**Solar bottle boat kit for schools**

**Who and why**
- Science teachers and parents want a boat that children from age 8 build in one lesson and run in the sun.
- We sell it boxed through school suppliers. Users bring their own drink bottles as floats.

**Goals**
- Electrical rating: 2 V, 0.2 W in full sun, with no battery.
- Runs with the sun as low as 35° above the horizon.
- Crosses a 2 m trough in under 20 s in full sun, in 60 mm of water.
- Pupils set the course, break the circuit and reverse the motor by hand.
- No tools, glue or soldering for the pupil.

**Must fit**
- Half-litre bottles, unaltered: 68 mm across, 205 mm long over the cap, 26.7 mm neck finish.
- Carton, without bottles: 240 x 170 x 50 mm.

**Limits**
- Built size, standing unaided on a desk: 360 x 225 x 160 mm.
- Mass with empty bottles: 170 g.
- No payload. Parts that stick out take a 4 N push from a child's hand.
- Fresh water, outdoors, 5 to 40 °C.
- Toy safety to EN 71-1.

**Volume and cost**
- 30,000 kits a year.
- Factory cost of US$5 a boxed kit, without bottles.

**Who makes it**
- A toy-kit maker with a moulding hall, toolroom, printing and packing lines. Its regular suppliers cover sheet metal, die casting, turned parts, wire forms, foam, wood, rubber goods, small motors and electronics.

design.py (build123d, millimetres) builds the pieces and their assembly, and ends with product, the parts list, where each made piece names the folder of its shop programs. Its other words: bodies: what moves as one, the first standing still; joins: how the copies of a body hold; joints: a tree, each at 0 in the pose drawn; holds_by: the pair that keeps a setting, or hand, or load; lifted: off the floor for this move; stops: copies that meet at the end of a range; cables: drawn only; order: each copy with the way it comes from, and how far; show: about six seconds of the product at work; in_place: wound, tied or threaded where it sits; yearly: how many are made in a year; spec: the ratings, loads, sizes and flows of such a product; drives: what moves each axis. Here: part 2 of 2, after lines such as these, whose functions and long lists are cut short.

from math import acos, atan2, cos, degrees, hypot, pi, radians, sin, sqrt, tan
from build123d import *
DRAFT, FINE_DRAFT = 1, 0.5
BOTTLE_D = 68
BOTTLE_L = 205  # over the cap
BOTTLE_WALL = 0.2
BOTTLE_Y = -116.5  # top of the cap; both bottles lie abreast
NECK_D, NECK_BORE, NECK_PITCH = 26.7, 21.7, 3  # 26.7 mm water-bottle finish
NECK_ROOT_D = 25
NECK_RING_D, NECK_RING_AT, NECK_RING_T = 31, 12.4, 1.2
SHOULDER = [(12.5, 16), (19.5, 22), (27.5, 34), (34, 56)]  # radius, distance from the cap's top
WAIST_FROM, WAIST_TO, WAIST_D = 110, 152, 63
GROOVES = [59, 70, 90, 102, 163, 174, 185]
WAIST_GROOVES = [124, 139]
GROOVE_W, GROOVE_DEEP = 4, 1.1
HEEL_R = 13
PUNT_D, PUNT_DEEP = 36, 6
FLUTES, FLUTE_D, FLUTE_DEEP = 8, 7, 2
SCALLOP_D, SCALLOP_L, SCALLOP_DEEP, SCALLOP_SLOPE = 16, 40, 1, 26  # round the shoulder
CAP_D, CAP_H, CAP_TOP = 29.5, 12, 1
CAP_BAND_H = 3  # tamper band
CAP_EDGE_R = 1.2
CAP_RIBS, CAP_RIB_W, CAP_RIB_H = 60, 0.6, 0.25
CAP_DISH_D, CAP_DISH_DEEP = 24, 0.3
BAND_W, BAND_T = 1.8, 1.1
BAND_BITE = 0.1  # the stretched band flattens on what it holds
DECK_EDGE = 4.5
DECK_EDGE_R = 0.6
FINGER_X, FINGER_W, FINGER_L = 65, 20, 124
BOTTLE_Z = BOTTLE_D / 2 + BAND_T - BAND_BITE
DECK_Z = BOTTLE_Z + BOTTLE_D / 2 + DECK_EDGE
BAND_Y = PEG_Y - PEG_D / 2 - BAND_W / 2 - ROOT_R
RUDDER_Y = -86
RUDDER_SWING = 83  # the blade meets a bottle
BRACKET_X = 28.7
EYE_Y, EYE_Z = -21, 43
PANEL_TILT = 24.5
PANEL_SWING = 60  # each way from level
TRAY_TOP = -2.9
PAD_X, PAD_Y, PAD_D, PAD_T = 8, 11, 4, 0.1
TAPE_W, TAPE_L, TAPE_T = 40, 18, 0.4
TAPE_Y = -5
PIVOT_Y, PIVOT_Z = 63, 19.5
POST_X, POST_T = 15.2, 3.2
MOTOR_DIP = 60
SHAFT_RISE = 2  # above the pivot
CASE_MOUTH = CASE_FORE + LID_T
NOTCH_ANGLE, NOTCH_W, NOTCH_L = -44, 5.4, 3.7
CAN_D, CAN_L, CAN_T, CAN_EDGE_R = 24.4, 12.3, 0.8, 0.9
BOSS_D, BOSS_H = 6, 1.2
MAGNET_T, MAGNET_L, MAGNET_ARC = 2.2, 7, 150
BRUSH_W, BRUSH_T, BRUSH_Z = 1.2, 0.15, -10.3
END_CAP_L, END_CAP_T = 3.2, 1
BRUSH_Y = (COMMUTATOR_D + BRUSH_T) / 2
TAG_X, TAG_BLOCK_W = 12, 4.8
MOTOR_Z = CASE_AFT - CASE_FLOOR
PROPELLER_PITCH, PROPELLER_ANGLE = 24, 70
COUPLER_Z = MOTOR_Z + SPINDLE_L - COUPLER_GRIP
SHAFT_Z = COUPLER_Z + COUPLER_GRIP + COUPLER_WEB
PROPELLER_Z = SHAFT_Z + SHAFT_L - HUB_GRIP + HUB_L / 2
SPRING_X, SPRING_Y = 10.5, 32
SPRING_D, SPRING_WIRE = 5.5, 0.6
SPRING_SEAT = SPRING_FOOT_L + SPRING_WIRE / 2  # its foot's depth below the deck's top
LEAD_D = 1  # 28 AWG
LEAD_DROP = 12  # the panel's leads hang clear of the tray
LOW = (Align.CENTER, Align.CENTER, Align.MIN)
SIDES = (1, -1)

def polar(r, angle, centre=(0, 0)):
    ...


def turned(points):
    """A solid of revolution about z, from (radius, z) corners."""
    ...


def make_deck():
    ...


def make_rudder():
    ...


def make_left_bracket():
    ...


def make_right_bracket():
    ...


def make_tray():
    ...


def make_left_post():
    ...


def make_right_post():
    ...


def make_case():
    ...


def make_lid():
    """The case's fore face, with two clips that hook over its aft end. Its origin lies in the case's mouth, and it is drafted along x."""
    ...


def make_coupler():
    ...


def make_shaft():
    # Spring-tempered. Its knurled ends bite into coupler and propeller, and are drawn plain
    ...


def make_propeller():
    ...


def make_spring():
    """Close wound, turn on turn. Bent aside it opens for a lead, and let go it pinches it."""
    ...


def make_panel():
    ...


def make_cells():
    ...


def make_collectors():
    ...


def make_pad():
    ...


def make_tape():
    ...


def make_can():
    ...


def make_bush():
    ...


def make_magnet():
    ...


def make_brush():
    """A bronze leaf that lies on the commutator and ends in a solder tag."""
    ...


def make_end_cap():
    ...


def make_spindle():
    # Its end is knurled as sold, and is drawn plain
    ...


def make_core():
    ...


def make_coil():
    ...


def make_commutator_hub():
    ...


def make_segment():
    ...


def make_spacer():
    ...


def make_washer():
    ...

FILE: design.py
# Bought: the user's own bottles and caps, and the bands. z runs from the cap's top to the bottle's base


def bottle_body(inset):
    """The blown body from the neck ring down; with an inset, the room inside it."""
    r, base = BOTTLE_D / 2 - inset, BOTTLE_L - inset
    waist = WAIST_D / 2 - inset
    shoulder = [(x - inset, z + inset * (x < BOTTLE_D / 2)) for x, z in SHOULDER]
    heel = (BOTTLE_D / 2 - HEEL_R, BOTTLE_L - HEEL_R)
    with BuildPart() as flute:  # a groove round the heel, which runs out at both ends
        with BuildLine(Plane.XZ) as path:
            CenterArc((heel[0] - FLUTE_D, heel[1] - FLUTE_D), HEEL_R + FLUTE_D * sqrt(2) + FLUTE_D / 2 - FLUTE_DEEP, 0, 90)
        with BuildSketch(Plane(path.line @ 0, z_dir=path.line % 0)):
            Circle(FLUTE_D / 2 + inset)
        sweep(path=path.line)
    with BuildPart() as body:
        with BuildSketch(Plane.XZ):
            with BuildLine():
                Polyline((0, NECK_RING_AT), (shoulder[0][0], NECK_RING_AT), shoulder[0])
                Spline(shoulder, tangents=[polar(1, 35), (0, 1)])
                here = shoulder[-1]
                for at in sorted(GROOVES + WAIST_GROOVES):
                    land = waist if at in WAIST_GROOVES else r
                    start = (land, at - GROOVE_W / 2)
                    if here[0] > land:
                        Line(here, (r, WAIST_FROM))
                        Spline((r, WAIST_FROM), start, tangents=[(0, 1), (0, 1)])
                    elif here[0] < land:
                        Spline(here, (r, WAIST_TO), tangents=[(0, 1), (0, 1)])
                        Line((r, WAIST_TO), start)
                    else:
                        Line(here, start)
                    here = (land, at + GROOVE_W / 2)
                    ThreePointArc(start, (land - GROOVE_DEEP, at), here)
                Line(here, (r, heel[1]))
                CenterArc(heel, HEEL_R - inset, 0, 90)
                Line((heel[0], base), (PUNT_D / 2, base))
                Spline((PUNT_D / 2, base), (0, base - PUNT_DEEP), tangents=[(-1, 0), (-1, 0)])
                Line((0, base - PUNT_DEEP), (0, NECK_RING_AT))
            make_face()
        revolve(axis=Axis.Z)
        with PolarLocations(0, FLUTES, 180 / FLUTES):
            add(flute.part, mode=Mode.SUBTRACT)
            with Locations(Location((SHOULDER[2][0], 0, SHOULDER[2][1]), (0, SCALLOP_SLOPE, 0)) * Location((SCALLOP_D / 2 - SCALLOP_DEEP, 0, 0))):
                Cylinder(SCALLOP_D / 2 + inset, SCALLOP_L, mode=Mode.SUBTRACT)
    return body.part


def make_bottle():
    outside, inside = bottle_body(0), bottle_body(BOTTLE_WALL)
    thread = CAP_H - CAP_BAND_H
    with BuildPart() as bottle:
        add(outside)
        add(inside, mode=Mode.SUBTRACT)
        add(turned([(NECK_BORE / 2, CAP_TOP), (NECK_D / 2, CAP_TOP), (NECK_D / 2, thread), (NECK_ROOT_D / 2, thread), (NECK_ROOT_D / 2, NECK_RING_AT), (NECK_RING_D / 2, NECK_RING_AT),
                    (NECK_RING_D / 2, NECK_RING_AT + NECK_RING_T / 2), (NECK_ROOT_D / 2 - BOTTLE_WALL / 2, NECK_RING_AT + NECK_RING_T), (NECK_BORE / 2, NECK_RING_AT + NECK_RING_T)]))
    return bottle.part


def make_cap():
    grip = CAP_H - CAP_BAND_H
    with BuildPart() as cap:
        Cylinder(CAP_D / 2 - CAP_RIB_H, CAP_H, align=LOW)
        fillet(cap.edges().group_by(Axis.Z)[0], CAP_EDGE_R)
        with BuildSketch(Plane.XY.offset(CAP_EDGE_R + CAP_RIB_H)):  # knurl
            with PolarLocations(CAP_D / 2, CAP_RIBS):
                Rectangle(CAP_RIB_W, CAP_RIB_W, align=(Align.MAX, Align.CENTER))
        extrude(amount=grip - 2 * CAP_EDGE_R)
        with Locations((0, 0, grip)):  # tamper band
            Cylinder(CAP_D / 2, CAP_BAND_H, align=LOW)
        Cylinder(CAP_DISH_D / 2, CAP_DISH_DEEP, align=LOW, mode=Mode.SUBTRACT)
        with Locations((0, 0, CAP_TOP)):
            Cylinder(NECK_D / 2, CAP_H, align=LOW, mode=Mode.SUBTRACT)
    return cap.part


def band_outline(grow):
    """Round the bottle and over the finger, about the bottle's axis."""
    r, edge = BOTTLE_D / 2 + grow, DECK_EDGE_R + grow
    corner = (FINGER_W / 2 - DECK_EDGE_R - DECK_EDGE * tan(radians(DRAFT)), DECK_Z - BOTTLE_Z - DECK_EDGE_R)
    mirrored = (-corner[0], corner[1])
    angle = degrees(atan2(corner[1], corner[0]) - acos((r - edge) / hypot(*corner)))
    with BuildSketch() as outline:
        with BuildLine():
            ThreePointArc(polar(r, 180 - angle), (0, -r), polar(r, angle))
            Line(polar(r, angle), polar(edge, angle, corner))
            CenterArc(corner, edge, angle, 90 - angle)
            Line(polar(edge, 90, corner), polar(edge, 90, mirrored))
            CenterArc(mirrored, edge, 90, 90 - angle)
            Line(polar(edge, 180 - angle, mirrored), polar(r, 180 - angle))
        make_face()
    return outline.sketch


def make_band():
    outer, inner = band_outline(BAND_T - BAND_BITE), band_outline(-BAND_BITE)
    with BuildPart() as band:
        with BuildSketch(Plane.XZ):
            add(outer)
            add(inner, mode=Mode.SUBTRACT)
        extrude(amount=BAND_W / 2, both=True)
    return band.part


# Places
ON_DECK = Location((0, 0, DECK_Z))
ON_TRAY = Location((0, EYE_Y, DECK_Z + EYE_Z), (PANEL_TILT, 0, 0))
ON_PANEL = ON_TRAY * Location((0, 0, TRAY_TOP + TAPE_T))
ON_PIVOT = Location((0, PIVOT_Y, DECK_Z + PIVOT_Z))
ON_CASE = ON_PIVOT * Location((0, 0, SHAFT_RISE), (-90, 0, 0))
ON_MOTOR = ON_CASE * Location((0, 0, MOTOR_Z), (0, 0, NOTCH_ANGLE))
ON_BOTTLES = [Location((s * FINGER_X, BOTTLE_Y, BOTTLE_Z), (-90, 0, 0)) for s in SIDES]
THIRDS = [Location((0, 0, 0), (0, 0, 120 * k)) for k in range(3)]

if __name__ == "__main__":
    spring, pad, bush, magnet, brush, coil, segment = make_spring(), make_pad(), make_bush(), make_magnet(), make_brush(), make_coil(), make_segment()
    bottle, cap, band = make_bottle(), make_cap(), make_band()
    assembly = Compound(children=[
        ON_DECK * make_deck(),  # Deck-1
        ON_DECK * Location((0, RUDDER_Y, 0)) * make_rudder(),  # Rudder-1
        ON_DECK * Location((BRACKET_X, 0, 0)) * make_left_bracket(),  # Left bracket-1
        ON_DECK * Location((-BRACKET_X, 0, 0)) * make_right_bracket(),  # Right bracket-1
        ON_TRAY * make_tray(),  # Panel tray-1
        ON_TRAY * Location((0, TAPE_Y, TRAY_TOP)) * make_tape(),  # Panel tape-1
        ON_PANEL * make_panel(),  # Solar panel-1
        ON_PANEL * make_cells(),  # Solar cells-1
        ON_PANEL * make_collectors(),  # Collector lines-1
        *[ON_PANEL * Location((s * PAD_X, PAD_Y, 0)) * pad for s in SIDES],  # Solder pad
        ON_DECK * Location((POST_X, PIVOT_Y, 0)) * make_left_post(),  # Left post-1
        ON_DECK * Location((-POST_X, PIVOT_Y, 0)) * make_right_post(),  # Right post-1
        ON_CASE * make_case(),  # Motor case-1
        ON_CASE * Location((0, 0, CASE_MOUTH)) * make_lid(),  # Case lid-1
        ON_MOTOR * make_can(),  # Motor can-1
        ON_MOTOR * make_end_cap(),  # Motor end cap-1
        *[ON_MOTOR * Location((0, 0, z)) * bush for z in (BOSS_H, END_CAP_T - CAN_L)],  # Motor bush
        *[ON_MOTOR * Location((0, 0, 0), (0, 0, s * 90 - MAGNET_ARC / 2)) * magnet for s in SIDES],  # Motor magnet
        *[ON_MOTOR * Location((0, s * BRUSH_Y, BRUSH_Z)) * brush for s in SIDES],  # Motor brush
        ON_MOTOR * make_spindle(),  # Motor spindle-1
        ON_MOTOR * make_core(),  # Rotor core-1
        *[ON_MOTOR * third * coil for third in THIRDS],  # Rotor coil
        ON_MOTOR * make_commutator_hub(),  # Commutator hub-1
        *[ON_MOTOR * third * segment for third in THIRDS],  # Commutator segment
        ON_MOTOR * make_spacer(),  # Rotor collar-1
        ON_MOTOR * make_washer(),  # Rotor washer-1
        ON_CASE * Location((0, 0, COUPLER_Z)) * make_coupler(),  # Coupler-1
        ON_CASE * Location((0, 0, SHAFT_Z)) * make_shaft(),  # Propeller shaft-1
        ON_CASE * Location((0, 0, PROPELLER_Z), (0, 0, PROPELLER_ANGLE)) * make_propeller(),  # Propeller-1
        *[ON_DECK * Location((s * SPRING_X, SPRING_Y, -SPRING_SEAT)) * spring for s in SIDES],  # Spring terminal
        *[place * bottle for place in ON_BOTTLES],  # Bottle
        *[place * cap for place in ON_BOTTLES],  # Bottle cap
        *[Location((x * FINGER_X, y * BAND_Y, BOTTLE_Z)) * band for x in SIDES for y in SIDES],  # Rubber band
    ])


def spot(place, *point):
    return list((place * Location(point)).position)


def way(place, *direction):
    return list((place * Location(direction)).position - place.position)


MOTOR = "small brushed DC solar motor 300, 0.5 to 3 V, 1820 rpm, starts on 30 mA, knurled spindle"
PANEL = "small solar panel 2 V 100 mA 0.2 W, 47 x 47 x 3, epoxy"
GREEN, PALE_GREEN, BLUE_GREEN = "#aecb8c plastic", "#c3dcaa plastic", "#a3c6ac plastic"
STATOR = ["Motor can-1", "Motor end cap-1", "Motor bush-1", "Motor bush-2", "Motor magnet-1", "Motor magnet-2", "Motor brush-1", "Motor brush-2"]
ROTOR = ["Motor spindle-1", "Rotor core-1", "Commutator hub-1", "Rotor collar-1", "Rotor washer-1", *(f"{name}-{k}" for name in ("Rotor coil", "Commutator segment") for k in (1, 2, 3))]
SOLAR = ["Solar panel-1", "Solar cells-1", "Collector lines-1", "Solder pad-1", "Solder pad-2"]
NECK_THREAD = {"d": NECK_D, "pitch": NECK_PITCH, "from": [0, 0, CAP_TOP], "to": [0, 0, CAP_H - CAP_BAND_H]}
PANEL_UP = way(ON_TRAY, 0, 0, 1)
PANEL_DOWN = way(ON_TRAY, 0, 0, -1)
TAG_WAY = way(ON_MOTOR, 1, 0, -0.5)


def terminal(side, height, angle):
    """Where a lead's bared end is pinched between two coils of a spring terminal."""
    return spot(ON_DECK, *polar((SPRING_D - SPRING_WIRE) / 2, angle, (side * SPRING_X, SPRING_Y)), height)


product = {
    "name": "Solar powered bottle motorboat kit",
    "yearly": 30000,
    "pieces": {
        "Deck": {"folder": "deck", "material": "ABS", "finish": GREEN},
        "Rudder": {"folder": "rudder", "material": "ABS", "finish": BLUE_GREEN},
        "Left bracket": {"folder": "left_bracket", "material": "ABS", "finish": BLUE_GREEN},
        "Right bracket": {"folder": "right_bracket", "material": "ABS", "finish": BLUE_GREEN},
        "Panel tray": {"folder": "tray", "material": "ABS", "finish": PALE_GREEN},
        "Left post": {"folder": "left_post", "material": "ABS", "finish": GREEN},
        "Right post": {"folder": "right_post", "material": "ABS", "finish": GREEN},
        "Motor case": {"folder": "case", "material": "ABS", "finish": BLUE_GREEN},
        "Case lid": {"folder": "lid", "material": "ABS", "finish": BLUE_GREEN},
        "Coupler": {"folder": "coupler", "material": "acetal (POM)", "finish": GREEN},
        "Propeller shaft": {"folder": "shaft", "material": "stainless steel 420", "finish": "stainless steel"},
        "Propeller": {"folder": "propeller", "material": "acetal (POM)", "finish": "#55584c plastic"},
        "Spring terminal": {"folder": "spring", "material": "stainless spring steel 301", "finish": "nickel"},
        "Panel tape": {"bought": "double-sided adhesive foam tape 40 x 18 x 0.4", "material": "foam", "finish": "white foam", "grams": 0.1},
        "Solar panel": {"bought": PANEL, "material": "fibreglass and epoxy", "finish": "black plastic", "grams": 8.2},
        "Solar cells": {"bought": PANEL, "material": "silicon", "finish": "#141e30 plastic", "grams": 0.6},
        "Collector lines": {"bought": PANEL, "material": "silver", "finish": "#56667a paint", "grams": 0.1},
        "Solder pad": {"bought": PANEL, "material": "tinned copper", "finish": "tinned", "grams": 0.01},
        "Motor can": {"bought": MOTOR, "material": "steel", "finish": "zinc steel", "grams": 8},
        "Motor end cap": {"bought": MOTOR, "material": "PA6", "finish": "black plastic", "grams": 0.8},
        "Motor bush": {"bought": MOTOR, "material": "sintered bronze", "finish": "bronze", "grams": 0.2},
        "Motor magnet": {"bought": MOTOR, "material": "ferrite", "finish": "dark grey", "grams": 2.1},
        "Motor brush": {"bought": MOTOR, "material": "phosphor bronze", "finish": "copper", "grams": 0.02},
        "Motor spindle": {"bought": MOTOR, "material": "steel", "finish": "steel", "grams": 0.6},
        "Rotor core": {"bought": MOTOR, "material": "electrical steel", "finish": "steel", "grams": 2.9},
        "Rotor coil": {"bought": MOTOR, "material": "copper", "finish": "copper", "grams": 0.7},
        "Commutator hub": {"bought": MOTOR, "material": "PA6", "finish": "white plastic", "grams": 0.04},
        "Commutator segment": {"bought": MOTOR, "material": "copper", "finish": "copper", "grams": 0.02},
        "Rotor collar": {"bought": MOTOR, "material": "brass", "finish": "brass", "grams": 0.1},
        "Rotor washer": {"bought": MOTOR, "material": "PA6", "finish": "black plastic", "grams": 0.01},
        "Bottle": {"bought": "PET water bottle, half-litre class, 26.7 mm neck", "material": "PET", "finish": "clear", "grams": 15, "threads": [{"male": True, **NECK_THREAD}]},
        "Bottle cap": {"bought": "screw cap for a 26.7 mm water-bottle neck", "material": "HDPE", "finish": "white plastic", "grams": 1.6, "threads": [{"male": False, **NECK_THREAD}]},
        "Rubber band": {"bought": "rubber band 80 x 2 x 1.3, drawn stretched", "material": "rubber NR", "finish": "#f0c020 rubber", "grams": 0.4},
    },
    "bodies": {
        "hull": ["Deck-1"],
        "rudder": ["Rudder-1"],
        "panel": ["Panel tray-1", "Panel tape-1", *SOLAR],
        "motor": ["Motor case-1", "Case lid-1", *STATOR],
        "propeller": [*ROTOR, "Coupler-1", "Propeller shaft-1", "Propeller-1"],
    },
    "joins": [
        *([name, "Deck-1", how] for name in ("Left bracket-1", "Right bracket-1", "Left post-1", "Right post-1") for how in ("press", "snap")),
        *([name, "Deck-1", "press"] for name in ("Spring terminal-1", "Spring terminal-2")),
        ["Rudder-1", "Deck-1", "snap"],
        *(["Panel tray-1", name, "snap"] for name in ("Left bracket-1", "Right bracket-1")),
        ["Panel tape-1", "Panel tray-1", "glue"],
        ["Solar panel-1", "Panel tape-1", "glue"],
        ["Solar cells-1", "Solar panel-1", "glue"],
        ["Collector lines-1", "Solar cells-1", "glue"],  # printed on and fired by the cells' maker
        ["Motor can-1", "Motor case-1", "press"],
        ["Case lid-1", "Motor case-1", "snap"],
        ["Coupler-1", "Motor spindle-1", "press"],
        ["Propeller shaft-1", "Coupler-1", "press"],
        ["Propeller-1", "Propeller shaft-1", "press"],
        # The bands are closed loops that hold by their stretch, with no knot
        *([f"Rubber band-{k}", held, "tie"] for k in (1, 2, 3, 4) for held in ("Deck-1", f"Bottle-{(k + 1) // 2}")),
    ],
    "joints": [
        {"name": "rudder", "type": "hinge", "on": "hull", "moves": "rudder", "at": [0, RUDDER_Y, DECK_Z], "axis": [0, 0, 1], "range": [-RUDDER_SWING, RUDDER_SWING], "holds_by": ["Rudder-1", "Deck-1"]},
        {"name": "panel tilt", "type": "hinge", "on": "hull", "moves": "panel", "at": spot(ON_TRAY, 0, 0, 0), "axis": [1, 0, 0], "range": [-PANEL_SWING - PANEL_TILT, PANEL_SWING - PANEL_TILT], "holds_by": ["Panel tray-1", "Left bracket-1"]},
        # "lifted": the propeller goes below the bottles when the boat is afloat
        {"name": "motor tilt", "type": "hinge", "on": "hull", "moves": "motor", "at": spot(ON_PIVOT, 0, 0, 0), "axis": [-1, 0, 0], "range": [0, MOTOR_DIP], "holds_by": ["Motor case-1", "Left post-1"], "lifted": True},
        {"name": "propeller", "type": "hinge", "on": "motor", "moves": "propeller", "at": spot(ON_MOTOR, 0, 0, 0), "axis": [0, -1, 0]},
    ],
    "stops": [
        {"joint": "rudder", "at": RUDDER_SWING, "between": ["Rudder-1", "Bottle-1"]},
        {"joint": "rudder", "at": -RUDDER_SWING, "between": ["Rudder-1", "Bottle-2"]},
        *({"joint": "panel tilt", "at": s * PANEL_SWING - PANEL_TILT, "between": ["Panel tray-1", "Left bracket-1"]} for s in SIDES),
        *({"joint": "motor tilt", "at": end, "between": ["Motor case-1", "Left post-1"]} for end in (0, MOTOR_DIP)),
    ],
    "drives": [{"joint": "propeller", "by": ["Motor can-1", "Motor spindle-1"], "rated": 0.0004, "peak": 0.0008, "speed": 1820 * 6}],
    # One rail: the panel gives 2 V, 100 mA in full sun. Its plus pad reaches the motor's first brush by two red leads and the left spring;
    # the second brush returns to its minus pad by two black leads and the right spring. The 28 AWG leads bear 0.8 A.
    # There is no driver, sensor or switch: shade, or a lead pulled from its spring, stops the motor.
    # The leads are soldered on before panel and motor go in; the motor's trail it into the case's open notch. A tug draws a lead out of its spring before it strains the solder.
    "cables": [
        {"d": LEAD_D, "finish": "red plastic", "through": [
            ["panel", spot(ON_PANEL, PAD_X, PAD_Y, -PAD_T), PANEL_DOWN],
            ["panel", spot(ON_PANEL, PAD_X - 2, PAD_Y - 2, -LEAD_DROP), way(ON_TRAY, -0.3, -0.3, -1)],
            ["hull", spot(ON_DECK, 2, 0, 13), [0.2, 0.6, -0.8]],
            ["hull", spot(ON_DECK, 10.5, 22, 1.5), [0.1, 1, 0]],
            ["hull", terminal(1, 3.5, -80), [0, 1, 0.4]]]},
        {"d": LEAD_D, "finish": "black plastic", "through": [
            ["panel", spot(ON_PANEL, -PAD_X, PAD_Y, -PAD_T), PANEL_DOWN],
            ["panel", spot(ON_PANEL, -PAD_X - 1, PAD_Y - 2, -LEAD_DROP), way(ON_TRAY, -0.2, -0.3, -1)],
            ["hull", spot(ON_DECK, -12, 0, 15), [0, 1, 0]],
            ["hull", spot(ON_DECK, -6, 26, 25), [0.3, 1, -0.2]],
            ["hull", terminal(-1, 10, 0), [-0.5, -0.1, -0.8]]]},
        {"d": LEAD_D, "finish": "red plastic", "through": [
            ["motor", spot(ON_MOTOR, TAG_X, BRUSH_Y, BRUSH_Z), TAG_WAY],
            ["hull", spot(ON_DECK, 29, 50, 22), [0.5, -0.3, -0.8]],
            ["hull", spot(ON_DECK, 28, 40, 5.5), [-0.7, -0.6, -0.3]],
            ["hull", terminal(1, 7.5, 20), [-0.9, -0.3, 0.3]]]},
        {"d": LEAD_D, "finish": "black plastic", "through": [
            ["motor", spot(ON_MOTOR, TAG_X, -BRUSH_Y, BRUSH_Z), TAG_WAY],
            ["motor", spot(ON_DECK, 9.5, 49, 37), [-0.4, -0.9, 0]],
            ["hull", spot(ON_DECK, 3, 40, 21), [-0.1, -0.2, -1]],
            ["hull", terminal(-1, 2.5, 10), [-1, -0.3, 0]]]},
    ],
    "order": [
        {"put": ["Deck-1"]},
        {"put": ["Spring terminal-1", "Spring terminal-2"], "from": [0, 0, 1], "travel": 15},
        # The maker presses the coupler on, with the spindle's tail backed so that the motor's bushes take no force; all else goes together by hand
        {"group": "motor", "steps": [{"put": [*STATOR, *ROTOR]}, {"put": ["Coupler-1"], "from": [0, 1, 0], "travel": 15}]},
        {"group": "shaft", "steps": [{"put": ["Propeller shaft-1"]}, {"put": ["Propeller-1"], "from": [0, 1, 0], "travel": 15}]},
        {"group": "drive", "steps": [
            {"put": ["Motor case-1"]},
            {"put": ["@motor"], "from": [0, -1, 0], "travel": 45},
            {"put": ["@shaft"], "from": [0, 1, 0], "travel": 20},  # with a thumb behind the spindle's tail
            {"put": ["Case lid-1"], "from": [0, -1, 0], "travel": 25},
            {"put": ["Left post-1"], "from": [1, 0, 0], "travel": 15},
            {"put": ["Right post-1"], "from": [-1, 0, 0], "travel": 15},
        ]},
        {"put": ["@drive"], "from": [0, 0, 1], "travel": 30},
        {"group": "panel", "steps": [
            {"put": ["Panel tray-1"]},
            {"put": ["Panel tape-1"], "from": PANEL_UP, "travel": 15},
            {"put": SOLAR, "from": PANEL_UP, "travel": 15},
            {"put": ["Left bracket-1"], "from": [1, 0, 0], "travel": 15},
            {"put": ["Right bracket-1"], "from": [-1, 0, 0], "travel": 15},
        ]},
        {"put": ["@panel"], "from": [0, 0, 1], "travel": 30},
        {"put": ["Rudder-1"], "from": [0, 0, -1], "travel": 25},
        *(step for k in (1, 2) for step in (
            {"group": f"float {k}", "steps": [{"put": [f"Bottle-{k}"]}, {"put": [f"Bottle cap-{k}"], "from": [0, -1, 0], "travel": 20}]},
            {"put": [f"@float {k}"], "from": [0, 0, -1], "travel": 30},
            {"put": [f"Rubber band-{2 * k - 1}", f"Rubber band-{2 * k}"], "in_place": "opened"},  # stretched over bottle, finger and peg
        )),
    ],
    "show": [
        {"move": {"panel tilt": -60}, "seconds": 1},
        {"move": {"panel tilt": 10, "rudder": 30}, "seconds": 1},
        {"move": {"motor tilt": 55, "propeller": 720}, "seconds": 1.5},
        {"move": {"propeller": 2880, "rudder": -30}, "seconds": 2, "steady": True},
        {"move": {"motor tilt": 0, "rudder": 0, "panel tilt": 0, "propeller": 3600}, "seconds": 1},
    ],
    "spec": {"grams": 135, "volts": 2, "watts": 0.2},
}
